We hire out rock-drilling equipment to contractors who open trenches, set foundations and split boulders. We want a wheeled, radio-controlled surface drill rig with no cab, which we will build in our own works.

1. It works without outside power or compressed air.
2. It drills 34 mm holes with steels that have a 22 x 108 mm hexagon shank (ISO 723): at least 2.7 m deep without changing steel, and 8 m with coupled rods.
3. Percussion power at the steel is at least 5 kW.
4. From one set-up it covers at least 9 m² of level ground with vertical holes. It can also rake a hole 40° to either side.
5. On the trailer, it fits within 5.0 m long, 2.0 m wide and 2.5 m high, and weighs no more than 3,100 kg.
6. It travels at 3 km/h over rough ground and on slopes of 10%, with 200 mm clear under the body.
7. Dust is caught at the hole, and the machine lives in rock dust, mud and rain.
8. The operator stands clear. Anyone beside the machine or the moving drill can stop it. Moving machinery is guarded to ISO 14120.
9. Filters, fuel, oil, grease points and wear parts can be reached on site with hand tools.
10. We need 60 a year. This is a middle-priced machine: cost matters, but a breakdown on site costs our customers more.
11. We are a plate-fabrication and machining shop. We will not pay for casting patterns or press tools, and a small crew with one overhead crane assembles each rig.

## Design

**What the hole asks of the machine**

A 2.7 m pass fixes the feed. I give the drill 3,100 mm of travel. The bit starts 104 mm behind the face of the foot pad, so a pass is 2,996 mm deep and three coupled rods reach about 9 m. With its ends, the feed is 4.48 m long, and it has to fold inside 5.0 m.

The boom is loaded most at full reach. With the feed upright, feed, drill and string weigh about 250 kg at 3.7 m from the lift pivot. With head and booms, that makes roughly 16 kN m. With the feed level and the drill run right forward, it is about 17.5 kN m.

**Hydraulic blows, air only for flushing**

An air drill turns about 15% of its compressor's power into blows, so 5 kW would need some 33 kW. A hydraulic drill takes 43 l/min at 150 bar, or 10.8 kW. I choose it, and a small screw compressor flushes the hole.

The piston's rear area is 370 mm² and its front area 135 mm². At 150 bar the net push is 3.5 kN. Over 23 mm that gives 81 J, less 10 J over the last 5 mm. I count on 67 J at 82 blows a second, or 5.5 kW.

A 37 kW diesel drives three gear pumps. Drilling takes 24.5 kW at the pumps, 9 kW at the compressor and 2 kW for fan and alternator: 35.5 kW. Drilling, travelling and setting up therefore exclude each other.

**Two booms, because one covers only a strip**

With the feed upright and its nose on the ground, the head must lie 1.43 to 2.03 m up; the feed's 600 mm extension sets that window. A single 3.4 m boom would pass through it within 130 mm of reach, and cover about 0.8 m² over 100° of slew. A lower boom of 1,677 mm between pivots and an upper one of 2,085 mm reach from 1.22 to 3.6 m: 0.873 x (3.6² - 1.22²) = 10 m².

For travel the lower boom lies right back and the upper one folds forward over it. The rig is then 4.49 m long and about 2.25 m high.

**Wheels that do not steer**

A 680 x 270 mm tyre turned 30° would reach in to 735 - 340 sin 30° - 135 cos 30° = 448 mm from the middle, and the frame's side stands at 520. So four fixed wheels have their own hydraulic motors, and the rig skids round. Three jacks carry it at work, since three feet always stand firm.

**What each axis needs and gives**

Needs are from estimated masses; the cylinders' figures are at working pressure.

- Lift, an 80 mm bore: 100.5 kN x 0.204 m = 20.5 kN m fully forward, against about 17.5.
- Elbow: 62.3 kN x 0.185 m = 11.5 kN m at its shortest lever, against about 10 with the feed level and the drill run forward.
- Feed tilt: 32.3 kN x 0.121 m = 3.9 kN m, against about 2.8 with the drill at the tail.
- Swing, at the end where its rod side carries: 18.8 kN x 0.128 m = 2.4 kN m, against about 2.2.
- Slew: 32.3 kN x 0.112 m = 3.6 kN m at its weakest end, against about 1.5 on 5° of remaining slope.
- Jacks: 25 kN each, against about 18 on the worst front one.
- Feed: 4.1 kN of push. The extension cylinder presses the foot on the rock with up to 10 kN; at full reach the elbow holds about 8.
- Rotation: 48 N m x 44/24 = 88 N m, against 4.1 kN x 0.5 x 0.011 m = 23 N m of friction at a 34 mm bit.
- Wheels: 4 x 850 / 0.34 = 10 kN, against 2.7 kN of grade at 10%, plus rolling.

Load-holding valves lock the boom. Each cylinder's stroke ends before parts meet.

**Structure from plate and tube**

At 60 a year, without patterns, the frame, post, head and cradle are mostly laser-cut S355 plate, welded. Pivot seats are bored afterwards, so weld distortion does not reach the pins. The upper boom is a sawn 100 x 100 x 8 tube. At the elbow's relief pressure it sees 11.6 kN m, about 150 MPa; the fatigue at its welded lugs must be calculated before release.

Pivots are hardened 50 mm pins in greased bronze bushes. In normal work the slew pair is loaded most: 17 kN m over 210 mm is 81 kN each, or 38 MPa on the bronze. With the tilt cylinder at its relief pressure, the swing pair takes 12.7 kN m over 96 mm: 132 kN each, or 61 MPa, at rest.

Covers and tanks are mostly folded 3 mm sheet, screwed or welded.

**A light feed beam**

The beam is an aluminium extrusion of about 5,100 mm², 55 kg over 3.98 m. The same section in steel adds 104 kg. With the feed level and extended, its middle hangs 3.2 m out and takes 3.3 kN m, more than the 3.0 kN m that the lift then has in reserve. Stainless profiles cover its four guide beads, and replaceable acetal liners run on them.

A motor at the tail pulls the drill by a 10B chain. The return stroke relieves at 5.9 kN, against 22 kN of breaking load. Two polyurethane buffers end the travel each way.

**Hoses, dust and wiring**

The hoses rise beside the post, follow both booms through rings and hang in a loop to a bulkhead plate on the cradle. Percussion has a 16 mm bore, so its oil runs at 3.6 m/s.

The fan draws 5 m³/min from a hood round the steel, four times the flushing air. In the 54 mm pipe that is 36 m/s. A cyclone takes the coarse dust before the cartridges.

The 12 V system feeds a radio receiver and two valve driver boards in a sealed, rubber-mounted cabinet. Two stop buttons, one on each side of the carrier, a trip wire along the feed and the radio's stop relay lie in series.

**Building it and keeping it running**

The frame is welded, then takes wheels, jacks and the oil tank. Engine, pumps and compressor drop in as one unit on rubber mounts. The fuel tank, dust collector, cabinet and hood follow, then post, booms, head and cradle, each on its pin. Drill and feed are built on benches. The carriage goes on with its rear slides; the front ones follow once the chain is linked.

Hand hatches open over the oil filler and return filter, and before the engine. A jack screw tightens the compressor's belt. The chuck's hexagon is a pressed-in insert, so it can be renewed alone.

**Check against the brief**

1. Own power and air: both are on board. Drilling takes a calculated 35.5 of 37 kW; with only 4% in reserve, this is to be tested.
2. Depth: met in one pass, 2,996 mm; about 9 m with coupled rods is to be tested. The model has only one-piece steels yet; rods whose couplings pass a 34 mm hole must be chosen first.
3. Percussion: 5.5 kW calculated, to be tested.
4. Area: met, 10 m². Rake: the joint reaches 45°, but the swing cylinder has only about 10% in reserve there on estimated masses, so this is to be tested.
5. Folded size and mass: 4.49 x 1.80 x 2.25 m and 2,800 kg as drawn, inside the limits. The feed's guard adds to them, so both have to be worked out again.
6. Travel: 44 l/min through four 0.4 l motors on 680 mm tyres gives 3.5 km/h, before leakage and squash; the 3 km/h is to be tested. Clearance is 220 mm under the steel, and the soft dust sleeve ends level with it; 50 mm longer, it would hang at 170 mm and miss the 200. The tyres' squash under load comes off the 220, so the clearance is to be measured on the finished rig; if they squash by over 20 mm, belly and sleeve must be raised. In the worst pose allowed, about 10° to tipping is estimated on the level, so 10% (5.7°) leaves about 4°, to be tested.
7. Dust capture: to be tested, as is how cabinet, slides and pivots stand dust, mud and rain.
8. Stops: missed in part. A stop button sits on each side of the carrier, since someone on its right could not reach the left one. But the trip wire runs along one side of the feed, away from the drill, and leaves 1.4 m at the tail and 0.6 m at the nose uncovered. A second wire must go on the drill's side, outside the feed's guard, and both wires must run to the feed's ends; how they stay clear of the booms as the feed extends and swings has to be worked out. Guards: key-locked doors cover belt and fan, but drill and chain run open on the feed, which is a miss. An interlocked guard must cover drill, steel and chain; its weight hangs at the boom's end, so the needs of lift, elbow, tilt and swing, and how near the rig comes to tipping on jacks and wheels, have to be worked out again. Conformity is to be assessed.
9. Service: provided for by hatches, doors, screwed covers and grease nipples; the reach to each point is to be tested.
10. 60 a year: the processes suit it. Not costed; the hours per rig and the life of its wear parts are not shown either, and need a sum.
11. Shop limits: no casting patterns or press tools. The feed's beam and slides do need extrusion dies, which the buyer has yet to approve. Assembly with one crane is to be tried on the first rig.

These are the weak spots, and all stay open:

- The free steel is about 3.43 m long and bows at 2.5 to 5 kN, depending on how its ends hold. Holes must be started below 2.5 kN, but the pressure regulator has no remote setting in the model yet; it needs one.
- With the upper boom past upright behind the rig, the lift cylinder would be overloaded on its rod side. The control must hold that boom within 60° above level on the jacks, and hold both booms in tighter limits on the wheels. This has to be proved on the first rig.
- The head's throat is estimated at 280 MPa at the tilt cylinder's relief pressure. In 25 mm S355 that would leave 345 / 280 = 1.23 to yield, too near for a part that holds up the feed, so its sides are cut from S460, where 440 / 280 = 1.57. The fatigue of their welds has still to be worked out.
- Turning on the spot on dry, hard ground may stall the wheels: the most grip they overcome is 10 x 0.735 / (27.5 x 0.53) = 0.5. They need stronger motors, and more oil to keep 3 km/h with them, unless the buyer agrees to wide turns there.

Open points, which the model below does not show yet:

- No rig is released without the second trip wire, both wires run to the feed's ends, and the feed's guard.
- Nor is one released before the boom's needs and the tipping with that guard, and the fatigue of the welds on the head and the upper boom, are worked out.

design.py (build123d, millimetres) builds the pieces and their assembly, and ends with product, the parts list, where each made piece names the folder of its shop programs. Its other words: bodies: what moves as one, the first standing still; joins: how the copies of a body hold; joints: a tree, each at 0 in the pose drawn; stops: copies that meet at the end of a range; loops: pins that close a linkage; couples: gears, screws, belts and cables; rolls: how it runs on the floor; cables: drawn only; order: each copy with the way it comes from, and how far; show: about six seconds of the product at work; along: threaded on before the wire is fixed; digs: goes into the ground; yearly: how many are made in a year; spec: the ratings, loads, sizes and flows of such a product; drives: what moves each axis; tools: tool points with their payload. Part 1 of 8:

FILE: design.py
"""Radio-controlled top hammer drill rig on four driven wheels. x is forward, y to its left, z up."""
import math

from build123d import *


# Sheet and plate
COVER_T, TANK_T, CAP_T, DECK_T = 3, 3, 6, 10
FRAME_T, FLOOR_T, BULKHEAD_T, REAR_WALL_T, LUG_T = 15, 12, 30, 20, 15
BEND_R = 1.5  # inner radius, in thicknesses
CLEAR = {4: 4.5, 5: 5.5, 6: 6.6, 8: 9, 10: 11, 12: 13.5, 16: 17.5}  # clearance holes
CLINCH_HOLE = 8.7  # for an M6 self-clinching nut
POINT = 0.3  # a twist drill's point, in diameters

# Pivots
PIN_D, PIN_PLAY, PIN_HEAD_D, PIN_HEAD_T, KEEPER_R = 50, 0.08, 85, 8, 34
BUSH_OD, BUSH_L, BUSH_FLANGE_D, BUSH_FLANGE_T, BUSH_PRESS = 60, 40, 75, 4, 0.06
BUSH_CLOSING = 0.05  # a bush is bored larger by what pressing it in takes away
BOSS_D, BOSS_HOLE, BOSS_LEAD, END_PLAY = 90, 90.4, 2, 0.5
THRUST = BUSH_FLANGE_T + END_PLAY  # from a boss to its fork
NIPPLE_DEPTH, GREASE_D, GREASE_OUT = 10, 9, 5  # the nipple's thread, the way down the pin and the way across it
RAM_PIN_D, EYE_D, EYE_W, LUG_GAP, LUG_R = 30, 60, 40, 41, 34
RAM_PIN_HEAD, RAM_KEEPER_R = (62, 5), 24  # a screw holds each cylinder pin to its lug, so that it turns in the eye's greased bush only
LUG_Y, RAM_GRIP = (LUG_GAP + LUG_T) / 2, LUG_GAP + 2 * LUG_T
CIRCLIPS = {20: (19, 1.2, 1.3), 30: (28.6, 1.5, 1.6), 50: (47, 2, 2.15)}  # DIN 471: groove, ring, groove's width

# Cylinders: bore, rod, closed length, stroke. The stroke's ends are the joint's stops, and come before any two parts meet.
LIFT_RAM, ELBOW_RAM, TILT_RAM = (80, 40, 765, 505), (63, 40, 863, 640), (63, 35, 571, 345)
SLEW_RAM, SWING_RAM, EXTENSION_RAM, JACK_RAM = (63, 35, 558, 326), (50, 30, 461, 242), (50, 30, 820, 600), (40, 25, 810, 450)
RAM_WALL, RAM_NECK, RAM_BASE, RAM_PISTON, ROD_NECK = 6, 65, 20, 40, 48

# Wheels
AXLE_X, AXLE_Z, WHEEL_Y, HUB_Y = 530, 340, 735, 722
TYRE_D, TYRE_W, TREAD_H, TREAD_LUGS = 680, 270, 20, 18
RIM_D, RIM_LIP_D, RIM_W, RIM_DISC_T = 381, 416, 230, 8
WHEEL_PCD, WHEEL_PILOT = 140, 94  # five-stud hub, 94 / 140
WHEEL_MOTOR_D, MOTOR_FLANGE, MOTOR_FLANGE_T, MOTOR_BOLTS = 145, 190, 20, 148

# Frame
TUB_Y, BELLY_Z, FLOOR_Z, DECK_Z = 520, 220, 230, 890
TUB_IN, FLOOR_TOP, DECK_UNDER = TUB_Y - FRAME_T, FLOOR_Z + FLOOR_T, DECK_Z - DECK_T
NOSE_X, REAR_WALL_X, REAR_WALL_TOP, TUB_END = 660, -1240, 520, -1500
BODY_Y, WELL_Y, HATCH_Y, BAY_Y, BAY_X = 750, 300, 230, 345, -600
SKIRT_Z, DECK_LIP_Z, SCREW_Z = 845, 830, 856
TAPER_X, TAIL_X, TAIL_Y, TAIL_Z = -1110, -1600, 485, 660
BEAM_X, BEAM_Z, BEAM_W, BEAM_H, BEAM_WALL = 1085, 435, 80, 140, 6
SIDE_SCREWS_X = (-1060, -820, -400, -20, 240, 520)
FOOT_SCREWS_X, FOOT_Y, FOOT_SCREW_Y = (-400, -20, 240, 520), 262, 278
HATCH_SCREWS_X, HATCH_SCREW_Y = (-540, 0, 600), 246
TAIL_SCREWS_Y = (-380, 380)
GUARD_SCREWS, GUARD_T, GUARD_Y = ((610, 560), (610, 710)), 4, (480, 790)
GUARD_LINE = ((575, 894), (672, 894), (925, 775))
HOSE_SLOT_Y, HOSE_SLOT, CABLE_HOLE_AT = -385, (320, 130), (-562, 400)
ROOF_HOSES = ((-1065, -323), (-1015, -323), (-965, -323), (-1322, -335))  # the fan's two hoses, its drain, and the pulse valve's air
BULKHEAD_WINDOWS = ((-370, 690, 230, 260), (200, 698, 260, 110), (380, 560, 120, 80))  # y, z, width, height
REAR_HOSES_AT, BELLY_SLOT, BELLY_SLOTS = (-150, 460), (180, 8), (range(40, 340, 24), (-220, 0, 220))
SPINE_WEB_X, SPINE_WEB_LOW, SUMP_WINDOW, DROP_AT, DRAIN_HOLE = -985, 420, (260, 300, -820), (-1045, -450), 50  # the spine runs through the rear bulkhead to a second wall
GAUGE_X, GAUGE_Z, GAUGE_STUB = 137, (635, 762), (14, 2, 30)  # the oil's level glass
ISOLATOR_AT, ISOLATOR, ISOLATOR_SCREWS, ISOLATOR_GLAND = (19, 685), (156, 190, 70), 216, (38, -45)  # the battery's main switch; its gland's diameter and height
LASHING_Y, LASHING_EYE = 535, (90, 24, 26)  # foot, height of the hole, hole

# Jacks
JACK_Y, REAR_JACK_X = 830, -1720
SLEEVE_W, LEG_W, JACK_WALL, SLEEVE_Z, LEG_TOP, JACK_FOOT_T = 80, 70, 4, (330, 1160), 770, 10  # precision tubes to EN 10305-5: the greased leg keeps at least 1 mm of play
JACK_PIN_D, JACK_PINS_Z, JACK_PORTS, JACK_LIFT, JACK_EAR = 20, (50, 1120), (30, 1072), 260, 32
JACK_WINDOW, JACK_BLOCK, JACK_EYE_PLAY, ADAPTER = (60, 36, 12), 62, 6, (12, 12, 17)  # the hose adapters' thread, its length, across flats
JACK_SWITCH_Z, JACK_SWITCH = 800, (12, 45, 3.5)  # it sees the leg until the foot is within 30 mm of the floor: thread, length, how far it stands in the wall
JACK_FLANGE, JACK_FLANGE_T, JACK_BOLTS = (150, 190), 12, (120, 140)
JACK_FACE = SLEEVE_W / 2 + JACK_FLANGE_T  # from a jack's axis to the bolted joint
BEAM_HALF = JACK_Y - JACK_FACE - JACK_FLANGE_T
SPINE_END = REAR_JACK_X + JACK_FACE + JACK_FLANGE_T

# Covers
ROOF_Z, BROW_X, SHOULDER = 1416, -760, (-460, 1212)
POD_SLOPE, POD_SEAM_X, POD_ENDS_X, POD_CHIN_Z, SEAM = 7.7, 20, (975, 655), 900, 2
SKIRT_CORNERS = ((-740, SKIRT_Z), (-1013, 560), (TAPER_X, TAIL_Z))
HOOD_SEAM = ((-460, 1150), (-270, SKIRT_Z))
POD_SEAM = ((POD_SEAM_X, 1105), (205, SKIRT_Z))
VENT_W, VENT_PITCH = 24, 107
HOOD_VENTS = (((-936, 1316), (-882, 1250)), ((-858, 1221), (-804, 1155)), ((-780, 1126), (-722, 1055), (-681, 1055)))
HOOD_CROOK, RIGHT_STOP_AT = ((-716, 1296), (-733, 1263), (-665, 1182), (-624, 1182)), (-563, 1122)  # the second stop button
POD_VENT_X, POD_VENT_Z, POD_VENT_LEAN, POD_VENTS = -356, 946, 33, 4
TOP_VENTS, TOP_VENT, POD_HOLES = (range(70, 331, 52), (-660, -560, -460)), (76, 18), ((1211, -649), (1245, -615))  # down the slope, across
WELL_SLOTS_X = range(-280, 200, 80)
SERVICE_DOOR, SERVICE_LAP, HINGE_U, HINGES_Z, LATCH_AT = (460, 750, 1390), 14, 36, (850, 1290), (335, 801)  # along the tail's slanted wall; the door's front edge, foot and top
HINGE_D, HINGE_L, HINGE_PIN, HINGE_LIFT, HINGE_FOOT, LATCH_L, LATCH_REACH = 14, 80, 8, 29, (9.5, 35), 18, 48
HAND_HOLE, HAND_LID, HAND_KNOBS, OIL_HATCH_X, WALL_HATCH_Z = (340, 200), (400, 240), 370, 10, 1040
WELL_LINE = ((-810, ROOF_Z - COVER_T), (BROW_X - 8, ROOF_Z - COVER_T), (-630, 1230), (-630, DECK_Z + 4))
CHEEK_X, CABINET_BAY_X, LEFT_POD_X = -565, -1000, -770
GRILLE_Z, GRILLE_Y, GRILLE_SLOT = range(930, 1340, 40), (-220, 0, 220), (190, 22)
LID_X, LID_Y, LID_H, LID_LIP = (-1400, -860), (-270, 200), 60, 30
LID_SCREWS = [(x, y) for x in (-1340, -920) for y in (LID_Y[0] - 19, LID_Y[1] + 19)]
SHELF_Z, SHELF_DEPTH, LAMP_Y, REAR_LAMP = 1215, 120, 160, (-1215, -630)
LAMP_LEADS, REAR_LEAD = [(WELL_LINE[-1][0], side * (LAMP_Y + 80), SHELF_Z - 40) for side in (-1, 1)], (REAR_LAMP[0] + 70, REAR_LAMP[1] + 10)
HANDLE_AT, HANDLE_SCREWS = (230, -540), 110  # down the slope, across
EXHAUST_AT, EXHAUST_D, EXHAUST_R, EXHAUST_Y, EXHAUST_RUN, EXHAUST_DROP, EXHAUST_WALL = (-930, 1212), 50, 90, -800, 75, 120, 2
STAY_X, STAY_W, STAY_DROP = -1058, 30, 42
RACK_X, RACK_Y, RACK_Z, RACK_T, RACK_SLOT, RACK_GRIP = (-700, 440), 888, (815, 925), 8, 36, (21, 40)  # four steels lie in rubber grips, outside the left jack
LAMP_GROMMET, FAN_GROMMET, DECK_GROMMET, BULKHEAD_GROMMET = (14, 10), (38, 32), (90, 82), (50, 42)  # hole, bore

# Under the covers
ENGINE_AT, ENGINE_FEET_X, ENGINE_FOOT_Y, ENGINE_FOOT_Z, MOUNT_H = (-660, 0, 740), (-130, -500), 300, -70, 40
SHELF_T = 12
ENGINE_SHELF_Z = ENGINE_AT[2] + ENGINE_FOOT_Z - MOUNT_H
BELT_X, PULLEY_D, BELT_T, BELT_W = -1335, 150, 13, 16.3  # ISO 4184 SPB
# The compressor stands on a bracket on the engine's block, so the belt's pull never reaches the rubber mounts. A jack screw pushes it along slots, 25 mm each way on the belt's centres.
COMPRESSOR_AT, COMPRESSOR_FEET, COMPRESSOR_FOOT, COMPRESSOR_AXIS, BELT_TAKE_UP = (-1160, 484, 932), (200, 190), (240, 230), 120, 30
BLOCK_HALF, BRACKET_Z, BRACKET_H, BRACKET_BOLTS, BRACKET_RIBS, RIB_T = 125, 760, 130, (190, 80), 110, 10
BRACKET_SHELF_Y, BRACKET_KNEE, BRACKET_TOE, BRACKET_OPENING = (335, 630), (200, 215), (480, 900), (-1220, 380, 290, 220)  # the ribs' lower and upper knee; the opening in the deck
TENSION_X, TENSION_H, TENSION_LUG = -1245, 6, 40
COOLER_X, COOLER_FOOT_Y, COOLER_OIL_Z = -1510, 400, (1150, 1270)
SILENCER_AT, SILENCER_D, SILENCER_FEET, EXHAUST_SOCKET = (-930, -660, DECK_Z), 160, 200, 22  # over its lagging
SEPARATOR_AT, SEPARATOR_FEET, AIR_OUTLET = (-660, 540, DECK_Z), 200, (82, 0, 160)
SAFETY_AT, PULSE_TANK_AT, PULSE_TANK, PULSE_TANK_FEET = (48, 48, 228), (-1385, -455, DECK_Z), (150, 310), 184  # the safety valve's boss on the separator; 5 l of air beside the pulse valve
BANKS_AT, BANK_FEET = ((-265, -610, DECK_Z), (65, -610, DECK_Z), (460, 0, FLOOR_TOP)), 280
BATTERY_AT, BATTERY, STRAP_FEET, TRAY_T = (410, -590, DECK_Z), (278, 175, 175), 250, 6  # EN 50342-2 LB3
POLE_AT = (112, 60, BATTERY[2] - 22)
OIL_TANK_AT, OIL_TANK, FUEL_TANK_AT, FUEL_TANK = (-40, 0, FLOOR_TOP), (520, 400, 560), (-120, 530, DECK_Z), (720, 360, 180)
TANK_BASE_T, TANK_RIM, FILLER_D, FILLER_HOLE, FILTER_HOLE = 5, 30, 60, 50, 90
FILLER_X, FILLER_H, OIL_FILLER_AT, FILTER_AT, FILTER_SCREWS, FILTER_RING_T = 240, 60, (-50, 0), (150, 0), 130, 12
TANK_SIDE_H = 480  # the oil tank is too deep to fold in one, so its left wall is welded in
BAFFLE_X, BAFFLE_H, DRAIN_AT, DRAIN_BOSS, DRAIN_PLUG = 20, 380, (-150, 100), 36, (18, 12, 23, 4)  # DIN 908: thread, length, collar, its thickness
CASE_DRAIN_AT, CASE_DRAIN = (-120, 430), (12, 2, 40)  # the fan motor's leak oil comes back under the oil's level, and not through the filter
STUB_D, STUB_L, STUB_Z, FUEL_PIPE, FUEL_PIPES_AT = 60, 45, 70, (8, 1, 195), ((-280, -100), (-280, -70))
CABINET_MOUNT, CABINET_FEET = (25, 20), (256, 300)  # rubber mounts
CABINET_AT, CABINET = (-885, 525, DECK_Z + CABINET_MOUNT[1]), (220, 430, 490)
HARNESS_HOLE, ANTENNA_AT, PANEL_X, PANEL_T, PANEL_SIZE = (10, -120, 63), (20, -100), -97, 2, (390, 444)
PANEL_FEET = [(y, z) for y in (-180, 150) for z in (70, 245, 420)]
DOOR_HALF, DOOR_RAIL, DOOR_GAP, DOOR_GASKET, LEAD_D, LEAD_PITCH = 70, 20, 1.6, (12, 2.4), 8, 11  # the opening's half width; the gasket's width and free thickness
BOARD, BOARD_T, BOARD_R, BOARD_HOLE_D, BOARD_HOLES, BOARDS_AT, STANDOFF_H = (200, 110), 1.6, 3, 4.3, (188, 98), ((85, 400), (85, 265)), 12
BOARD_SCREWS = [(x, y) for x in (-BOARD_HOLES[0] / 2, 0, BOARD_HOLES[0] / 2) for y in (-BOARD_HOLES[1] / 2, BOARD_HOLES[1] / 2)]
SUPPLY_PLUG, CAN_PLUG, COIL_PLUGS, PLUG_H = (84, 30), (72, 46), [(x, -44) for x in (-70, -23, 23, 70)], 12
RECEIVER_AT, RELAY_BOX_AT, UNIT_SCREWS, STOP_AT = (-100, 375), (125, 115), (40, 160), (20, 430)
DOOR_SCREWS = [(x, z) for x in (-92, 92) for z in (90, CABINET[2] - 90)]

# Dust collector
DUST_AT, DUST_BOX, DUST_LID_H = (-1040, -460, DECK_Z), (500, 220, 580), 85
CARTRIDGE_X, CARTRIDGE_D, CARTRIDGE_L, CARTRIDGE_SCREWS, CARTRIDGE_PLATE_T = (-150, 10), 140, 320, 166, 8
DUST_LID_SCREWS = [(x, y) for x in (-215, 215) for y in (-70, 70)]
DUST_INLET, DUST_OUTLET, FAN_SCREWS, FAN_GUARD, FAN_PORTS = (150, 30), (-70, 0), 240, (350, 180, 140), (60, 95)
PARTITION_X, PARTITION_H, HOPPER_H, HOPPER_FOOT, HOPPER_NOTCH = 110, 470, 240, 72, 20  # the air rises behind the partition, and the dust slides down the hopper's walls
CYCLONE_AT, CYCLONE_FEET, CYCLONE_INLET, DROP_D = (DUST_AT[0] + DUST_INLET[0], DUST_AT[1] + DUST_INLET[1], FLOOR_TOP), 110, (110, -30, 570), 56
LID_SPACER, LID_GAP, LID_GASKET, SPIGOT, PULSE_Z = (14, 2), 2, (10, 3), (60, 50), 45  # the spacers let the foam gasket be squeezed to the gap

# Slew post
SLEW_X, SLEW_BOSS_L, NOSE_LUG_T, NOSE_LUG_R, NOSE_LUG_Y = 800, 50, 30, 72, 200
SLEW_BOSSES_Z = (590, 790)
JAW_T, POST_T, POST_GAP, WEB_X, WEB_T, POST_X = 30, 20, 160, 80, 25, (-55, 190)
JAW_LOW, JAW_HIGH = SLEW_BOSSES_Z[0] - THRUST, SLEW_BOSSES_Z[1] + SLEW_BOSS_L + THRUST
POST_FOOT, TOWER_Z, TOWER_TOP, POST_LUG_FOOT = JAW_LOW - JAW_T, JAW_HIGH + JAW_T, 1005, 800
LIFT_AT, LIFT_EYE = (-95, 1000), (200, 1000)  # from the slew axis
KING_PIN_Z, KEEPER_T, KEEPER_X, KEEPER_SCREWS = (POST_FOOT - 22, TOWER_Z + 2), 8, (16, 56), ((40, -28), (40, 28))  # axle holder as in DIN 15058
SLEW_EYE, SLEW_ANCHOR, SLEW_RAM_Z = (36, 207), (130, 330), 698

# Lower boom
LEAN, KINK_AT, KINK, HORN = 6.5, 1270, 24, 435
LOWER_DEPTH, LOWER_GAP, LOWER_T, HORN_R, DOUBLER_T = 150, 130, 8, 56, 25
DOUBLER_L, DOUBLER_R = 320, (48, 66)  # it carries the fork's load down onto the closed box
LIFT_ANCHOR, ELBOW_EYE = (165, 990), (112, 67)  # on the straight, on the horn
LUG_FOOT, RIBS_Z, HORN_RIBS_Z = (110, 40), (105, 955, 1095), (35, 170)  # a rib stands behind each end of the lugs
STRAP_ENDS = (95, 210)  # above the foot pin; on the horn
LOWER_CLAMP_X, LOWER_CLAMPS_Z, CLAMP_D, CLAMP_BORE, CLAMP_T, CLAMP_OFF = 22, (370, 965), 132, 104, 15, 82

# Upper boom
DROOP, UPPER_L, UPPER_W, UPPER_WALL, UPPER_TUBE = 3.6, 2085, 100, 8, (75, 1925)
ROOT_T, TIP_T, TIP_R, TIP_L = 8, 20, 55, 380
ELBOW_ANCHOR, TILT_ANCHOR = (1210, -105), (1360, -105)
UPPER_CLAMPS_X, UPPER_CLAMP_Z = (450, 1360), -15
WRAP_D, WRAP_BORE, WRAP_PITCH, WRAP_GAP, WRAP_R = 112, 98, 56, 9, 150
LOWER_WRAP, UPPER_WRAP = ((LOWER_CLAMP_X, 935), (LOWER_CLAMP_X, 1025), (235, 1330)), ((215, -150), (385, UPPER_CLAMP_Z), (1430, UPPER_CLAMP_Z), (1635, -205))
REST_AT, REST_D, REST_H, REST_PLATE_T = (520, -40), 110, 110, 30

# Head and cradle
TILT_EYE, HEAD_T, HEAD_R, HEAD_BELLY = (190, -125), 25, 62, (50, -85, 50)  # the lever bears the tilt cylinder at its relief pressure
HEAD_THROAT, HEAD_THROAT_R, HEAD_SHELF_Z, SHELF_HORN = (104, -20), 35, 20, (60, 58)  # the round throat passes the cradle's jaw and the swing boss's lower bush
HEAD_Y, HEAD_GRIP = (LUG_GAP + HEAD_T) / 2, LUG_GAP + 2 * HEAD_T
SWING_X, SWING_ARM, SWING_REACH, SWING_RAM_Z = 125, 170, 580, 94.5
SWING_RIB = (200, 440, 12)  # from the cylinder's anchor: where the rib's full depth ends, where the rib ends, its depth there
SWING_JAWS_Z, CRADLE_FOOT_T = (-10, 135), 20
SWING_KEEPER, SWING_FLAT = (0, -KEEPER_R), 10  # the pin's head is screwed to the cradle's foot, and cut away where the carriage passes
SWING_GRIP = SWING_JAWS_Z[1] - SWING_JAWS_Z[0] + 2 * CRADLE_FOOT_T
DISC_AT, DISC_D, DISC_T, DISC_Y, DISC_POST = (40, -170), 235, 6, 75, (120, -105)
FEED_Z, SLIDE_Y, SLIDE_T = 265, 85, 12
CRADLE_X, CRADLE_TOP, CRADLE_TAB, COLUMN_W = (-300, 605), 135, (135, 245), 60
CRADLE_HOLDERS_X, EXTENSION_ANCHOR, EXTENSION_Y = (-175, 480), 0, -140
PORT_PLATE_AT, PORT_PLATE_LEAN, PORTS, PORT_PITCH, PORT_Y, PORT_D = (125, 0), 25, 7, 34, (-190, -238), 22  # two rows leave room for a spanner
WIDE_PORTS, WIDE_PORT_D = (4, 5), 26  # percussion and its return
SENSOR_SCREWS, FLOOR_SENSOR_AT, LOWER_SENSOR_AT, UPPER_SENSOR_X = 120, (120, -400), (28, 1085), 1560  # inclinometers on the carrier and on both booms
CRADLE_R, CRADLE_RIM = 25, (210, 20, 5)  # a rim stiffens the cradle's top and front edge: its start, width and thickness
MAST_X, MAST_H, REGULATOR_AT, ANGLE_SENSOR_X, HEAD_LAMP_X = -190, 110, (395, 10), 260, 420

# Feed: x along it, z from the beam's middle
FEED_BEAM_X, WEB_HALF, FLANGE_HALF, BEAD_TIP, BEAD = (-2800, 1180), 45, 55, 75, 14
BEAM_ROOM, BEAM_SCREW_Z = (37, 29, 20, 48), 34
PROFILE_T, PROFILE_LEG, PROFILE_SCREW, PROFILE_SCREWS_X = 1, 19, 15, range(-1920, 1921, 640)  # steel on the beads: its inner leg and screws, down from the tip
PROFILE_SLOT = 9  # the middle screw places a profile, the others sit in slots, as the beam grows more than it
BEAM_MIDDLE = sum(FEED_BEAM_X) / 2
HOLDER_L, HOLDER_Y, HOLDER_Z, LINER_T, LINER_PLAY = 240, 20, (66, 102), 4, 0.2  # with its liner worn, a holder still clears the guides' screw heads
HOLDER_SCREWS_X, HOLDER_SCREW_Z, HOLDER_TAP = range(-81, 82, 54), 84, 30  # four bolts, each with 2.3 d of thread in the aluminium
LINER_PLATE_T, LINER_WEAR, LINER_SCREWS = 5, 1.2, ((36, 89), (70, 84))  # a steel plate on each end of a holder covers all of the liner but what may wear
PAD, PAD_T, PAD_SCREWS = (120, 96), 15, 90
END_T, END_HALF, END_REACH, TAIL_END_X, NOSE_END_X = 8, 84, 90, (-2970, -2670), (1060, 1370)
TAIL_NOTCH_Y = 10  # beyond it the tail housing's floor is cut back by the buffer's height, so that the carriage lands on the buffer only
MOTOR_SHELF_Z, CHEEK_Z, CHEEK_REACH, NOSE_T = (40, 50), (46, 58), 70, 12
TAIL_PAD_X, NOSE_PAD_X, EXTENSION_EYE, TRIP_X, WIRE_POST_X, CLIPS_X = -2735, 1120, -1420, 940, -1720, (-2290, -1640)
WIRE_POST_T, WIRE_POST_W, WIRE_POST_SCREWS = 5, 60, 34
PAD_FACE = WEB_HALF + PAD_T
CHAIN_PITCH, CHAIN_LINKS, SPROCKET_TEETH, SPROCKET_X, SPROCKET_Y = 15.875, 534, 15, -2885, 26  # ISO 606 10B-1
SPROCKET_R = CHAIN_PITCH / 2 / math.sin(math.pi / SPROCKET_TEETH)
IDLER_X = SPROCKET_X + (CHAIN_LINKS - SPROCKET_TEETH) * CHAIN_PITCH / 2
CHAIN_H, CHAIN_W, CHAIN_GAP, CHAIN_ROLLER, CHAIN_PIN = 14.7, 13.3, 9.65, 10.16, 5.08  # over an inner link
TOOTH_W, TOOTH_TIP_D, TOOTH_SEAT_R, TOOTH_FLARE = 9.1, 83, 5.13, (7.5, 7.5)  # a gap widens from the roller's seat to a circle: how far outside it, and its radius
IDLER_W, IDLER_OD, IDLER_RACE_D, IDLER_HUB, IDLER_PRESS = 30, 42, 30, (56, 29), 0.02  # SL04 5004 roller bearing, which bears both strands' pull
CHAIN_Y, ANCHOR_L, ANCHOR_HALF, ANCHOR_HOLE = SPROCKET_Y + SPROCKET_R, 30, 15, 5.2  # the anchor is as wide as the inner links of a 10B-2 chain
LINK_PLATE, LINK_CLIP_T, LINK_GROOVE = (13.7, 1.6), 0.6, 4.2
FORK_GAP, FORK_BACK = CHAIN_W + 0.8, CHAIN_Y + CHAIN_H / 2 + 0.5
AXLE_D, AXLE_SLOT, DRAW_Z, DRAW_L = 20, (-6, 20), 36, 180  # nuts ahead of the nose plate draw the idler's axle along its slots, by two studs
MOTOR_PILOT, MOTOR_PCD = 82.55, 106.4  # SAE A two-bolt flange
HOOD_W, HOOD_L, HOOD_PORT_X, GUIDE_T, GUIDE_D, PASS_D = 100, 80, 1330, 25, 28, 42  # the jaws guide the steel; open, they pass its collar or a coupling
CENTRALISER, CENTRALISER_SCREWS, JAW_W, JAW_H, JAW_PLAY, JAW_STUD = (100, 116, 40), (72, 44), 44, 36, 0.4, (12, 14)
JAW_RAM, JAW_BLOCK, JAW_RAM_SCREWS, JAW_GLAND = (32, 20, 16), (45, 75, 66), 60, 20  # bore, rod, stroke
PIPE_D, PIPE_R, PIPE_Y, PIPE_END, PIPE_WALL, HOOD_PORT_D = 60, 120, -140, 1030, 3, 50
BUMPER_W, SPACER = 60, (28, 3.5)
FOOT, FOOT_PAD_Y, FOOT_SCREWS, SKIRT_SCREWS, TRIP_Z, WIRE_Y = (52, 80, 145), -28, 70, 130, -195, -122
CARRIAGE_X, CARRIAGE_L, CARRIAGE_HALF, CARRIAGE_HOLDERS, TRAVEL, STOP_LUG_X, STOP_LUG_T = -2400, 500, 105, 268, 3100, 220, 20
STOP_L, STOP_W, BUFFER_H = 80, 30, 20  # the carriage lands on two buffers at each end, one each side of the chain

# Rock drill: x from the struck end of the shank, y and z from the steel's axis
STRIKE_X, STEEL_Y, STEEL_L, HEX, SHANK_L, BIT_D = -2290, 170, 3620, 22, 108, 34  # ISO 723 shank, 22 x 108
# Oil stands in the front chamber all the time, and the spool joins the rear one to pressure or return. 11 mm into its back stroke the piston's front land opens
# the pilot hole to pressure, so that it turns at 28 mm, and 5 mm before the blow its groove opens it to return: 82 blows a second of 67 J, at 150 bar and 43 l/min.
# Off the rock the steel floats 17 mm: the front land enters its pocket 8 mm past the point of the blow, and the oil in there stops it within 15.
BODY_X, BODY_W, BODY_Z, LAND_BORE, LAND_X, CHAMBER_D, SLEEVE_OD, SLEEVE_L = (-272, -30), 100, (-50, 70), 31, (-185, -100), 40, 45, 60
FRONT_ROD, REAR_ROD, PISTON_LANDS, PISTON_GROOVE, PISTON_TAIL, PISTON_STROKE, PISTON_NOSE = 28, 22, ((-180, -147), (-116, -98)), 26, -275, 36, (22, 6)
GUIDE_GAP, LAND_GAP = 0.04, 0.12  # the guides and their seats let the piston move 0.03 sideways, half of what its lands have to the body
BALANCE_X, BALANCE_GROOVE = (-168, -161, -154, -110, -104), (0.9, 0.5)  # grooves even the pressure round each land: width, depth
CUSHION, SEAL_X, SEAL_GROOVE = (30.98, 7), 44, (7.3, 3.2)  # the pocket that brakes the piston; the step seal's groove: over the rod, width
SLEEVE_PLAY, SLEEVE_RING, SLEEVE_RINGS_X = 0.02, (2.5, 4, 3.4), (20, 52)  # the guides slide into their seats, so their bores keep their size; O-ring: cord, groove under the seat, its width
SLEEVE_NOSE_D, SLEEVE_STEP, SEAT_STEP = 43, 38, 31  # the seat is stepped, so the inner O-ring passes the leak hole untouched; from the guide's nose, and from the seat's mouth
SLEEVE_SEATS, LEAD_IN, LEAD_ANGLE = (SLEEVE_NOSE_D, SLEEVE_OD), 0.8, 30  # a cone leads each O-ring into its bore
LEAD_L = LEAD_IN / math.tan(math.radians(LEAD_ANGLE))
LEAK_X, LEAK_GROOVE, LEAK_HOLE, LEAK_Z = (32, 36), 3, 3, -32  # what leaks along a guide is drained to the return, ahead of its seal
SPOOL_Z, SPOOL_D, SPOOL_HEAD_D, SPOOL_WAIST, SPOOL_EDGES, SPOOL_STROKE, SPOOL_LAP, SPOOL_GAP = 42, 16, 20, 11, (-207, -183), 5, 0.25, 0.04
SPOOL_LAND_END, SPOOL_HEAD_X, SPOOL_PLUG_L, SPOOL_PLUG_HEAD, PLUG_SEAL, PLUG_SEAL_X = -171, (-134, -118), 43, (25, 4), (2.5, 16, 3.4), 15  # O-ring: cord, groove, its width
PRESSURE_X, WORK_X, RETURN_X, PILOT_X, LINK_X, GALLERY_Y, AIR_PORT_X = -221, -195, -143, -115, -94, -35, -10
GALLERY_D, DRAIN_D, LEAK_D, DRILL_PORT_D, PORT_DEPTH, PORT_FACE = 12, 8, 6, 18, 16, (32, 1)  # ports ISO 9974-1 M18 x 1.5, with their spot faces
TAP_DEPTH, REAR_COVER_T, BREATHER_D, FLUSH_BORE, FACE_RINGS, FACE_RING_DEPTH = 25, 50, 10, 32, ((36, 43), (58, 65)), 1.9
TAIL_ROOM = BODY_X[0] - PISTON_TAIL + PISTON_STROKE
BREATHER_X = BODY_X[0] - TAIL_ROOM + BREATHER_D
BODY_SCREWS = [(y, z) for y in (-34, 34) for z in (-34, 26)]
DOWEL_D, DOWEL_DEPTH, DOWEL_REACH, HEAD_DOWELS, COVER_DOWELS = 8, 12, 10, ((-38, -4), (38, -4)), ((-62, 38), (105, -48))  # ISO 2338
DOWEL_SLOT, SLOT_PILOT_D = (10, 8.04), 7  # the first dowel places the front cover, and the second, in a slot that points at the first, only clocks it: length, width
GEAR_CASE_X, GEAR_CASE_HALF, GEAR_CASE_END, GEAR_ROOM_X, MOTOR_FACE, FRONT_COVER_T = (10, 82), 70, 130, 48, (38, 51), 25
MODULE, GEAR_TEETH, PINION_TEETH, BACKLASH = 2.5, 44, 24, 0.2
PINION_Y = MODULE * (GEAR_TEETH + PINION_TEETH) / 2
CHUCK_D, CHUCK_X, CHUCK_BUSH_OD, CHUCK_BUSH_L, CHUCK_FLANGE_D, HEX_PLAY = 45, (19, 103), 55, 20, 64, 0.3
INSERT_D, INSERT_FLANGE_D, INSERT_PRESS, MIST_X, MIST_D, SHANK_PASS = 34, 44, 0.04, (28, 32), 38, 28  # the hexagon is a wear part, pressed into the chuck ahead of a chamber for the oil mist
CHUCK_SEAL_W, SHANK_SEAL_D, SHANK_SEAL_W = 7, 32, 6  # one seal round the chuck and one round the shank send the air down the steel's bore,
BLEED_D, BLEED_R = 1.2, 18  # but for 8% that this hole meters past them: it oils the hexagon and the collar's seat, and blows the dust out
PINION_BORE, ROTATION_PILOT = (16, 5, 10.3), 32  # DIN 6885: shaft, key, reach of the keyway
CASE_SCREWS = [(y, z) for y in (-58, 62) for z in (-55, 55)]
DRILL_FOOT = SLIDE_Y + SLIDE_T - STEEL_Y
DRILL_SCREWS = [(x, side * z) for x, z in ((28, 40), (-295, 36)) for side in (-1, 1)]
ROTATION_PCD, COLLAR_D, COLLAR_T = 80, 35, 7
RETAINER_SPACER_T, RETAINER_T, RETAINER_HALF, RETAINER_SCREWS = 25, 15, 68, ((5, -44), (5, 44))
RETAINER_TRAVEL, RETAINER_PLAY, RETAINER_BUSH, RETAINER_BUSH_BORE, PLUNGER_Y = 26, 0.4, (16, 24, 4), 10.5, 45  # the retainer slides aside to let the collar out; its bushes: shank, flange, its thickness

# Indexing plunger, M12 x 1.5
PLUNGER_D, PLUNGER_PIN, PLUNGER_TRAVEL, PLUNGER_THREAD, PLUNGER_COLLAR, PLUNGER_HEX, PLUNGER_KNOB, THIN_NUT = 12, 6, 6, 20, (8.5, 8), (14, 7), (25, 24), (18, 6)

# Grease nipple, DIN 71412 A
GREASE_NIPPLE_D = 10  # thread, major diameter
GREASE_NIPPLE_DEEP = 5.5  # length of the thread
GREASE_NIPPLE_AF = 11  # hexagon, across flats
GREASE_NIPPLE_BODY = 3  # height of the hexagon
GREASE_NIPPLE_ANGLE = 0  # the head's lean from the thread's axis
GREASE_NIPPLE_Z = 3  # height at which the head's axis leaves the thread's
GREASE_NIPPLE_OUT = 0  # along the head's axis to its foot
GREASE_NIPPLE_HEAD = 6.5  # diameter of the head's bead, which the coupler grips

# The links' frames
SIDE, ACROSS, CUT = Plane.XZ, Plane.YZ, Mode.SUBTRACT
X, Y, Z = Vector(1, 0, 0), Vector(0, 1, 0), Vector(0, 0, 1)
POST = Pos(SLEW_X, 0, 0)
LOWER = POST * Pos(LIFT_AT[0], 0, LIFT_AT[1]) * Rot(0, -LEAN, 0)
HORN_FRAME = Pos(0, 0, KINK_AT) * Rot(0, KINK, 0)
UPPER = Pos((LOWER * HORN_FRAME * Pos(0, 0, HORN)).position) * Rot(0, DROOP, 0)
HEAD = Pos((UPPER * Pos(UPPER_L, 0, 0)).position) * Rot(0, DROOP, 0)
FEED = HEAD * Pos(0, 0, FEED_Z)
CARRIAGE = FEED * Pos(CARRIAGE_X, 0, 0)
DRILL = FEED * Pos(STRIKE_X, STEEL_Y, 0)
JACKS = [Pos(BEAM_X, -JACK_Y, 0), Pos(BEAM_X, JACK_Y, 0) * Rot(0, 0, 180), Pos(REAR_JACK_X, 0, 0) * Rot(0, 0, -90)]
WHEELS = [Pos(x, 0, AXLE_Z) * Rot(-90 * side, 0, 0) for side in (-1, 1) for x in (AXLE_X, -AXLE_X)]  # z points outward
TAPERS = [Pos(TAIL_X, side * TAIL_Y, 0) * Rot(0, 0, side * math.degrees(math.atan2(BODY_Y - TAIL_Y, TAPER_X - 1.5 - TAIL_X))) for side in (-1, 1)]
HATCHES = [Pos(OIL_HATCH_X, 0, DECK_Z + COVER_T), Plane((WELL_LINE[-1][0], 0, WALL_HATCH_Z), Y, X).location]  # over the oil's filler and filter, and before the engine
WORLD, ENGINE, DUST, CABINET_FRAME = Location(), Pos(ENGINE_AT), Pos(DUST_AT), Pos(CABINET_AT)
SLOPE_ANGLE = math.degrees(math.atan2(ROOF_Z - SHOULDER[1], SHOULDER[0] - BROW_X))
SLOPE = Pos(BROW_X, 0, ROOF_Z) * Rot(0, SLOPE_ANGLE, 0)
POD = Pos(SHOULDER[0], 0, SHOULDER[1]) * Rot(0, POD_SLOPE, 0)


# Sketch and feature helpers

def outline(*corners, mode=Mode.ADD):
    """A polygon in the open sketch; a corner's third number is its radius."""
    face = Face(Wire.make_polygon([corner[:2] for corner in corners]))
    for x, y, *radius in corners:
        if radius:
            face = face.fillet_2d(radius[0], [face.vertices().sort_by_distance((x, y, 0))[0]])
    add(face, mode=mode)


def wrapped(*circles, mode=Mode.ADD):
    """The outline drawn tight round circles (x, y, radius) and points (x, y), taken anticlockwise."""
    circles = [(Vector(x, y), radius[0] if radius else 0) for x, y, *radius in circles]
    pairs = list(zip(circles, circles[1:] + circles[:1]))
    turns = [math.degrees(math.atan2((b - a).Y, (b - a).X) - math.acos((r - s) / (b - a).length)) for (a, r), (b, s) in pairs]
    edges = []
    for k, ((a, r), (b, s)) in enumerate(pairs):
        before, after = turns[k - 1], turns[k]
        if r:
            edges.append(Edge.make_three_point_arc(*(a + X.rotate(Axis.Z, t) * r for t in (before, before + (after - before) % 360 / 2, after))))
        edges.append(Edge.make_line(a + X.rotate(Axis.Z, after) * r, b + X.rotate(Axis.Z, after) * s))
    add(Face(Wire(edges)), mode=mode)


def folded(t, *points, radius=None):
    """The section of a folded sheet: the points lie on one face, and the metal is to their left."""
    radius, points = radius or BEND_R * t, [Vector(p) for p in points]
    ways = [(b - a).normalized() for a, b in zip(points, points[1:])]
    near, far = [], []
    for p, before, after in zip(points, ways[:1] + ways, ways + ways[-1:]):
        q, turn = p + Z.cross(before + after) * (t / (1 + before.dot(after))), before.cross(after).Z
        near.append((p.X, p.Y, radius + t * (turn > 0)) if abs(turn) > 1e-6 else (p.X, p.Y))
        far.append((q.X, q.Y, radius + t * (turn < 0)) if abs(turn) > 1e-6 else (q.X, q.Y))
    outline(*near, *reversed(far))


def holes(d, *places, mode=CUT):
    with Locations(*places):
        Circle(d / 2, mode=mode)


def window(w, h, r, *places):
    with Locations(*places):
        RectangleRounded(w, h, r, mode=CUT)


def slot(width, *points):
    """A round-ended slot along the points."""
    for a, b in zip(points, points[1:]):
        wrapped((*a, width / 2), (*b, width / 2), mode=CUT)


def grid(w, h, centre=(0, 0)):
    """The corners of a bolt pattern; a pair, if one size is 0."""
    return [(centre[0] + u, centre[1] + v) for u in sorted({-w / 2, w / 2}) for v in sorted({-h / 2, h / 2})]


def ring(d, count, start=0):
    return [(d / 2 * math.cos(a), d / 2 * math.sin(a)) for a in (math.radians(start + 360 * k / count) for k in range(count))]


def section(*points, mode=Mode.ADD):
    """Half the section of a round piece, from (diameter, height) pairs."""
    outline(*[(d / 2, *rest) for d, *rest in points], mode=mode)


def box_section(w, h, wall):
    RectangleRounded(w, h, 2 * wall)
    RectangleRounded(w - 2 * wall, h - 2 * wall, wall, mode=CUT)


def stub(d, way, length, *places, mode=Mode.ADD):
    """Round features that start at the places and run along way."""
    add([Solid.make_cylinder(d / 2, length, Plane(Vector(place), z_dir=way)) for place in places], mode=mode)


def drilled(d, way, depth, *places):
    stub(d, way, depth, *places, mode=CUT)


def drilled_to_point(d, way, depth, mouth):
    """A blind hole that ends in the drill's cone."""
    drilled(d, way, depth, mouth)
    add(Solid.make_cone(d / 2, 0, POINT * d, Plane(Vector(mouth) + way * depth, z_dir=way)), mode=CUT)


def block(xs, ys, zs, radius=0, mode=Mode.ADD):
    """A block between pairs of faces, with rounded edges if radius is given."""
    solid = Solid.make_box(xs[1] - xs[0], ys[1] - ys[0], zs[1] - zs[0], Plane((xs[0], ys[0], zs[0])))
    add(solid.fillet(radius, solid.edges()) if radius else solid, mode=mode)


def span(size, middle=0):
    return middle - size / 2, middle + size / 2


def at(frame, *point):
    return (frame * Pos(*point)).position


def along(frame, way):
    return at(frame, way) - frame.position


def facing(way, *point):
    """The place of a screw, bush or pin whose own z points along way."""
    return Plane(Vector(*point), x_dir=Y if abs(way.X) > 0.99 else Y.cross(way) if way.X else X, z_dir=way).location


def on_horn(x, z):
    point = at(HORN_FRAME, x, 0, z)
    return point.X, point.Z


def pod_top(x):
    return SHOULDER[1] - (x - SHOULDER[0]) * math.tan(math.radians(POD_SLOPE))


def gear_outline(teeth, start=0):
    """Involute teeth of 20 degrees in the open sketch."""
    pitch = MODULE * teeth / 2
    base, tip, root = pitch * math.cos(math.radians(20)), pitch + MODULE, pitch - 1.25 * MODULE
    involute = lambda r: math.tan(a := math.acos(min(base / r, 1))) - a
    half = lambda r: math.degrees((math.pi * MODULE / 2 - BACKLASH) / (2 * pitch) + involute(pitch) - involute(r))
    polar = lambda r, a: (X * r).rotate(Axis.Z, a)
    radii, edges = (root, pitch, tip), []
    for middle in (start + 360 * k / teeth for k in range(teeth)):
        rise, fall = [polar(r, middle - half(r)) for r in radii], [polar(r, middle + half(r)) for r in reversed(radii)]
        edges += [Edge.make_three_point_arc(*rise), Edge.make_line(rise[-1], fall[0]), Edge.make_three_point_arc(*fall), Edge.make_line(fall[-1], polar(root, middle + 360 / teeth - half(root)))]
    add(Face(Wire(edges)))


# Frame

def make_frame_side():
    with BuildPart() as plate:
        with BuildSketch(SIDE):
            arm_x, (arm_low, arm_high) = BEAM_X - BEAM_W / 2, span(BEAM_H - 4 * BEAM_WALL, BEAM_Z)
            outline((TUB_END, DECK_UNDER), (TUB_END, 610, 30), (REAR_WALL_X - 20, REAR_WALL_TOP, 40), (REAR_WALL_X - 20, BELLY_Z, 15), (NOSE_X + 20, BELLY_Z, 60),
                    (arm_x, arm_low), (arm_x, arm_high), (NOSE_X + 110, arm_high, 80), (NOSE_X + 20, 620, 60), (NOSE_X + 20, DECK_UNDER - 30), (NOSE_X, DECK_UNDER))
            for x in (-AXLE_X, AXLE_X):
                holes(WHEEL_MOTOR_D + 1, (x, AXLE_Z))
                holes(CLEAR[16], *grid(MOTOR_BOLTS, MOTOR_BOLTS, (x, AXLE_Z)))
            holes(CLEAR[12], *[(GAUGE_X, z) for z in GAUGE_Z])
            holes(ISOLATOR_GLAND[0] + 2, (ISOLATOR_AT[0], ISOLATOR_AT[1] + ISOLATOR_GLAND[1]))
            holes(8, *grid(0, ISOLATOR_SCREWS, ISOLATOR_AT))
        extrude(amount=FRAME_T / 2, both=True)
    return plate.part


def tank_screws(size, centre=(0, 0)):
    return grid(size[0] + TANK_RIM, size[1] - 80, centre)


def make_floor_plate():
    with BuildPart() as plate:
        with BuildSketch():
            outline((REAR_WALL_X - 10, -TUB_IN), (NOSE_X + 10, -TUB_IN), (NOSE_X + 10, TUB_IN), (REAR_WALL_X - 10, TUB_IN))
            window(*SUMP_WINDOW[:2], 40, (SUMP_WINDOW[2], 0))
            holes(10, *tank_screws(OIL_TANK, OIL_TANK_AT), *grid(BANK_FEET, 0, BANKS_AT[2]), *grid(CYCLONE_FEET, 0, CYCLONE_AT))
            holes(6, *grid(SENSOR_SCREWS, 0, FLOOR_SENSOR_AT))
            holes(DROP_D, CYCLONE_AT[:2])
            holes(SPIGOT[0] + 8, DROP_AT)
            holes(DRAIN_HOLE, (OIL_TANK_AT[0] + DRAIN_AT[0], DRAIN_AT[1]))
        extrude(amount=FLOOR_T)
    return plate.part


def make_front_bulkhead():
    with BuildPart() as plate:
        with BuildSketch(ACROSS):
            outline((-TUB_IN, FLOOR_TOP), (TUB_IN, FLOOR_TOP), (TUB_IN, DECK_UNDER), (-TUB_IN, DECK_UNDER))
            for y, z, w, h in BULKHEAD_WINDOWS:
                window(w, h, 25, (y, z))
        extrude(amount=-BULKHEAD_T)
    return plate.part


def make_rear_bulkhead():
    with BuildPart() as plate:
        with BuildSketch(ACROSS):
            outline((-TUB_IN, FLOOR_TOP), (TUB_IN, FLOOR_TOP), (TUB_IN, REAR_WALL_TOP), (-TUB_IN, REAR_WALL_TOP))
            window(BEAM_W + 0.4, BEAM_H + 0.4, 2 * BEAM_WALL + 0.2, (0, BEAM_Z))
            holes(BULKHEAD_GROMMET[0], REAR_HOSES_AT)
        extrude(amount=REAR_WALL_T)
    return plate.part


def make_spine_web():
    """With the rear bulkhead it takes the rear jack's moment as a couple; the hoses pass over its low wings."""
    with BuildPart() as plate:
        with BuildSketch(ACROSS):
            half = [(TUB_IN, FLOOR_TOP), (TUB_IN, SPINE_WEB_LOW), (BEAM_W + 20, SPINE_WEB_LOW, 30), (BEAM_W - 20, REAR_WALL_TOP, 10)]
            outline(*half, *[(-y, *rest) for y, *rest in reversed(half)])
            holes(20, (0, BEAM_Z))  # vent of the spine
        extrude(amount=FRAME_T)
    return plate.part


BELLY_WAY = Vector(TAIL_X + 10 - REAR_WALL_X, 0, TAIL_Z - 8 - REAR_WALL_TOP)
BELLY = Plane((REAR_WALL_X + 2, 0, REAR_WALL_TOP + 1), BELLY_WAY, Y.cross(BELLY_WAY)).location

def make_belly_guard():
    """Closes the tail under the belt and the fan; its slots are too narrow for a finger."""
    with BuildPart() as guard:
        with BuildSketch():
            length = round(BELLY_WAY.length)
            outline((0, -TUB_IN), (length, -TUB_IN, 60), (length, TUB_IN, 60), (0, TUB_IN))
            with Locations(*[(u, v) for u in BELLY_SLOTS[0] for v in BELLY_SLOTS[1]]):
                SlotOverall(*BELLY_SLOT, rotation=90, mode=CUT)
        extrude(amount=COVER_T)
    return guard.part


def deck(side, tapped, openings, mounts=()):
    """One wing of the deck, with a lip turned down along its outer edge."""
    edge = BODY_Y - COVER_T
    with BuildPart() as wing:
        with BuildSketch(ACROSS.offset(TAPER_X + 10)):
            folded(DECK_T, *[(side * edge, DECK_LIP_Z), (side * edge, DECK_Z), (side * HATCH_Y, DECK_Z)][::side])
        extrude(amount=NOSE_X - TAPER_X - 10)
        with BuildSketch(Plane.XY.offset(DECK_UNDER)):
            outline(*[(x, side * y) for x, y in ((TAPER_X + 10, edge - 30), (TAPER_X - 20, edge - 30), (TAIL_X + 8, TAIL_Y - 10), (TAIL_X + 8, BAY_Y), (TAPER_X + 10, BAY_Y))])
        extrude(amount=DECK_T)
        with BuildSketch(Plane.XY.offset(DECK_UNDER)):
            outline(*[(x, side * y, *r) for x, y, *r in ((TAPER_X, BAY_Y), (BAY_X, BAY_Y, 20), (BAY_X, 0), (TAPER_X, 0))])  # engine bay
            holes(8, *[(x, side * FOOT_SCREW_Y) for x in FOOT_SCREWS_X], *[(x, side * HATCH_SCREW_Y) for x in HATCH_SCREWS_X], mode=Mode.ADD)
            holes(8, *[(x, side * y) for x, y in GUARD_SCREWS], *mounts, mode=Mode.ADD)
            holes(10, (COOLER_X, side * COOLER_FOOT_Y), *tapped, mode=Mode.ADD)
            for x, y, w, h in openings:
                with Locations((x, y)):
                    Circle(w / 2) if w == h else RectangleRounded(w, h, 20)
        extrude(amount=DECK_T, mode=CUT)
        drilled(8, -side * Y, DECK_T, *[(x, side * edge, SCREW_Z) for x in SIDE_SCREWS_X])
    return wing.part


def make_right_deck():
    tapped = [*grid(BANK_FEET, 0, BANKS_AT[0]), *grid(BANK_FEET, 0, BANKS_AT[1]), *grid(0, STRAP_FEET, BATTERY_AT), *grid(SILENCER_FEET, 0, SILENCER_AT), *tank_screws(DUST_BOX, DUST_AT),
              *grid(0, PULSE_TANK_FEET, PULSE_TANK_AT)]
    return deck(-1, tapped, [*[(bank[0], HOSE_SLOT_Y, *HOSE_SLOT) for bank in BANKS_AT[:2]], *[(DUST_AT[0] + x, DUST_AT[1] + y, SPIGOT[0] + 16, SPIGOT[0] + 16) for x, y in (DUST_INLET, DUST_OUTLET)]])


def make_left_deck():
    tapped = [*grid(0, SEPARATOR_FEET, SEPARATOR_AT), *tank_screws(FUEL_TANK, FUEL_TANK_AT)]
    return deck(1, tapped, [BRACKET_OPENING, (CABINET_AT[0] + HARNESS_HOLE[0], CABINET_AT[1] + HARNESS_HOLE[1], 74, 74), (*CABLE_HOLE_AT, DECK_GROMMET[0], DECK_GROMMET[0])],
                grid(*CABINET_FEET, CABINET_AT))


def make_tail_bar():
    with BuildPart() as bar:
        with BuildSketch(ACROSS):
            outline((-TAIL_Y + 15, DECK_LIP_Z), (TAIL_Y - 15, DECK_LIP_Z), (TAIL_Y - 15, DECK_UNDER), (-TAIL_Y + 15, DECK_UNDER))
            holes(8, *[(y, SCREW_Z) for y in TAIL_SCREWS_Y])
        extrude(amount=FLOOR_T)
    return bar.part


def make_engine_shelf():
    with BuildPart() as shelf:
        with BuildSketch():
            wrapped((0, 0, 45), (70, TUB_IN - ENGINE_FOOT_Y), (-70, TUB_IN - ENGINE_FOOT_Y))
            holes(12, (0, 0))
        extrude(amount=-SHELF_T)
    return shelf.part


def make_shelf_gusset():
    with BuildPart() as gusset:
        with BuildSketch(ACROSS):
            outline((40, 0), (40, -15), (TUB_IN - ENGINE_FOOT_Y, -130), (TUB_IN - ENGINE_FOOT_Y, 0))
        extrude(amount=SHELF_T / 2, both=True)
    return gusset.part


def make_cross_beam():
    with BuildPart() as beam:
        with BuildSketch(SIDE):
            box_section(BEAM_W, BEAM_H, BEAM_WALL)
        extrude(amount=BEAM_HALF, both=True)
    return beam.part


def make_lashing_eye():
    foot, height, hole = LASHING_EYE
    with BuildPart() as eye:
        with BuildSketch(ACROSS):
            wrapped((0, height, hole / 2 + 11), (-foot / 2, 0), (foot / 2, 0))
            holes(hole, (0, height))
        extrude(amount=LUG_T / 2, both=True)
    return eye.part


def make_spine():
    with BuildPart() as beam:
        with BuildSketch(ACROSS):
            box_section(BEAM_W, BEAM_H, BEAM_WALL)
        extrude(amount=SPINE_WEB_X - SPINE_END)
    return beam.part


def make_nose_lug():
    with BuildPart() as lug:
        with BuildSketch():
            wrapped((0, 0, NOSE_LUG_R), (NOSE_X - SLEW_X, NOSE_LUG_Y), (NOSE_X - SLEW_X, -NOSE_LUG_Y))
            holes(BOSS_HOLE, (0, 0))
        extrude(amount=NOSE_LUG_T / 2, both=True)
    return lug.part


def pin_hole(place, way):
    """A cylinder pin's hole, and that of its keeper screw on the side where the lug is held, in the open sketch."""
    holes(RAM_PIN_D, place)
    holes(6, Vector(place) + Vector(way) * RAM_KEEPER_R)


def lug(height, behind, ahead):
    """A cylinder lug: the pin's hole at the origin, its foot the height below it."""
    with BuildPart() as plate:
        with BuildSketch(SIDE):
            wrapped((0, 0, LUG_R), (-behind, -height), (ahead, -height))
            pin_hole((0, 0), (0, -1))
        extrude(amount=LUG_T / 2, both=True)
    return plate.part


def make_slew_anchor_lug():
    """It runs on along the frame's side to the bulkhead, which takes the cylinder's thrust."""
    height, reach = TUB_IN - SLEW_ANCHOR[1], NOSE_X - BULKHEAD_T - SLEW_ANCHOR[0]
    with BuildPart() as plate:
        with BuildSketch(SIDE):
            wrapped((0, 0, LUG_R), (-130, -height), (130, -height))
            outline((0, -height), (reach, -height), (reach, 70 - height), (0, 110 - height))
            pin_hole((0, 0), (0, -1))
        extrude(amount=LUG_T / 2, both=True)
    return plate.part


def make_mudguard():
    with BuildPart() as guard:
        with BuildSketch(SIDE):
            folded(GUARD_T, *reversed(GUARD_LINE))
        extrude(amount=(GUARD_Y[1] - GUARD_Y[0]) / 2, both=True)
        drilled(CLEAR[8], Z, GUARD_T, *[(x, way * (y - sum(GUARD_Y) / 2), DECK_Z) for x, y in GUARD_SCREWS[:1] for way in (-1, 1)])
    return guard.part


def make_mudguard_skirt():
    with BuildPart() as skirt:
        with BuildSketch(SIDE):
            start, knee, tip = GUARD_LINE
            outline((start[0] + 30, start[1]), (*knee, 10), tip, (tip[0], tip[1] - 60, 10), (start[0] + 30, start[1] - 95, 10))
        extrude(amount=GUARD_T / 2, both=True)
    return skirt.part


# Compressor bracket

BRACKET_LOW, BRACKET_HIGH = span(BRACKET_H, BRACKET_Z)
BRACKET_WAY = Vector(0, BRACKET_TOE[0] - BRACKET_KNEE[0], BRACKET_TOE[1] - BRACKET_LOW)
BRACKET_WEB = Plane((COMPRESSOR_AT[0], BRACKET_KNEE[0], BRACKET_LOW), X, X.cross(BRACKET_WAY)).location * Pos(0, 0, CAP_T)


def bracket_bolts(origin=(0, 0, 0)):
    return grid(*BRACKET_BOLTS, (COMPRESSOR_AT[0] - origin[0], BRACKET_Z - origin[2]))


def make_compressor_flange():
    with BuildPart() as flange:
        with BuildSketch(SIDE):
            RectangleRounded(COMPRESSOR_FOOT[0], BRACKET_H, 12)
            holes(CLEAR[12], *grid(*BRACKET_BOLTS))
        extrude(amount=-SHELF_T)
    return flange.part


def make_compressor_rib():
    root, top = BLOCK_HALF + SHELF_T, COMPRESSOR_AT[2] - SHELF_T
    with BuildPart() as rib:
        with BuildSketch(ACROSS):
            outline((root, BRACKET_LOW), (BRACKET_KNEE[0], BRACKET_LOW, 40), BRACKET_TOE, (BRACKET_TOE[0], top), (BRACKET_SHELF_Y[0], top), (BRACKET_KNEE[1], BRACKET_HIGH, 40), (root, BRACKET_HIGH))
        extrude(amount=RIB_T / 2, both=True)
    return rib.part


def make_compressor_web():
    """It closes the two ribs to a channel; a socket reaches the engine's mount through its slot."""
    half, length, bolt = (BRACKET_RIBS - RIB_T) / 2, round(BRACKET_WAY.length) - 10, round((ENGINE_FOOT_Y - BRACKET_KNEE[0]) * BRACKET_WAY.length / BRACKET_WAY.Y)
    with BuildPart() as web:
        with BuildSketch():
            outline((-half, 10), (half, 10), (half, length), (-half, length))
            slot(44, (0, bolt - 5), (0, bolt + 20))
        extrude(amount=CAP_T)
    return web.part
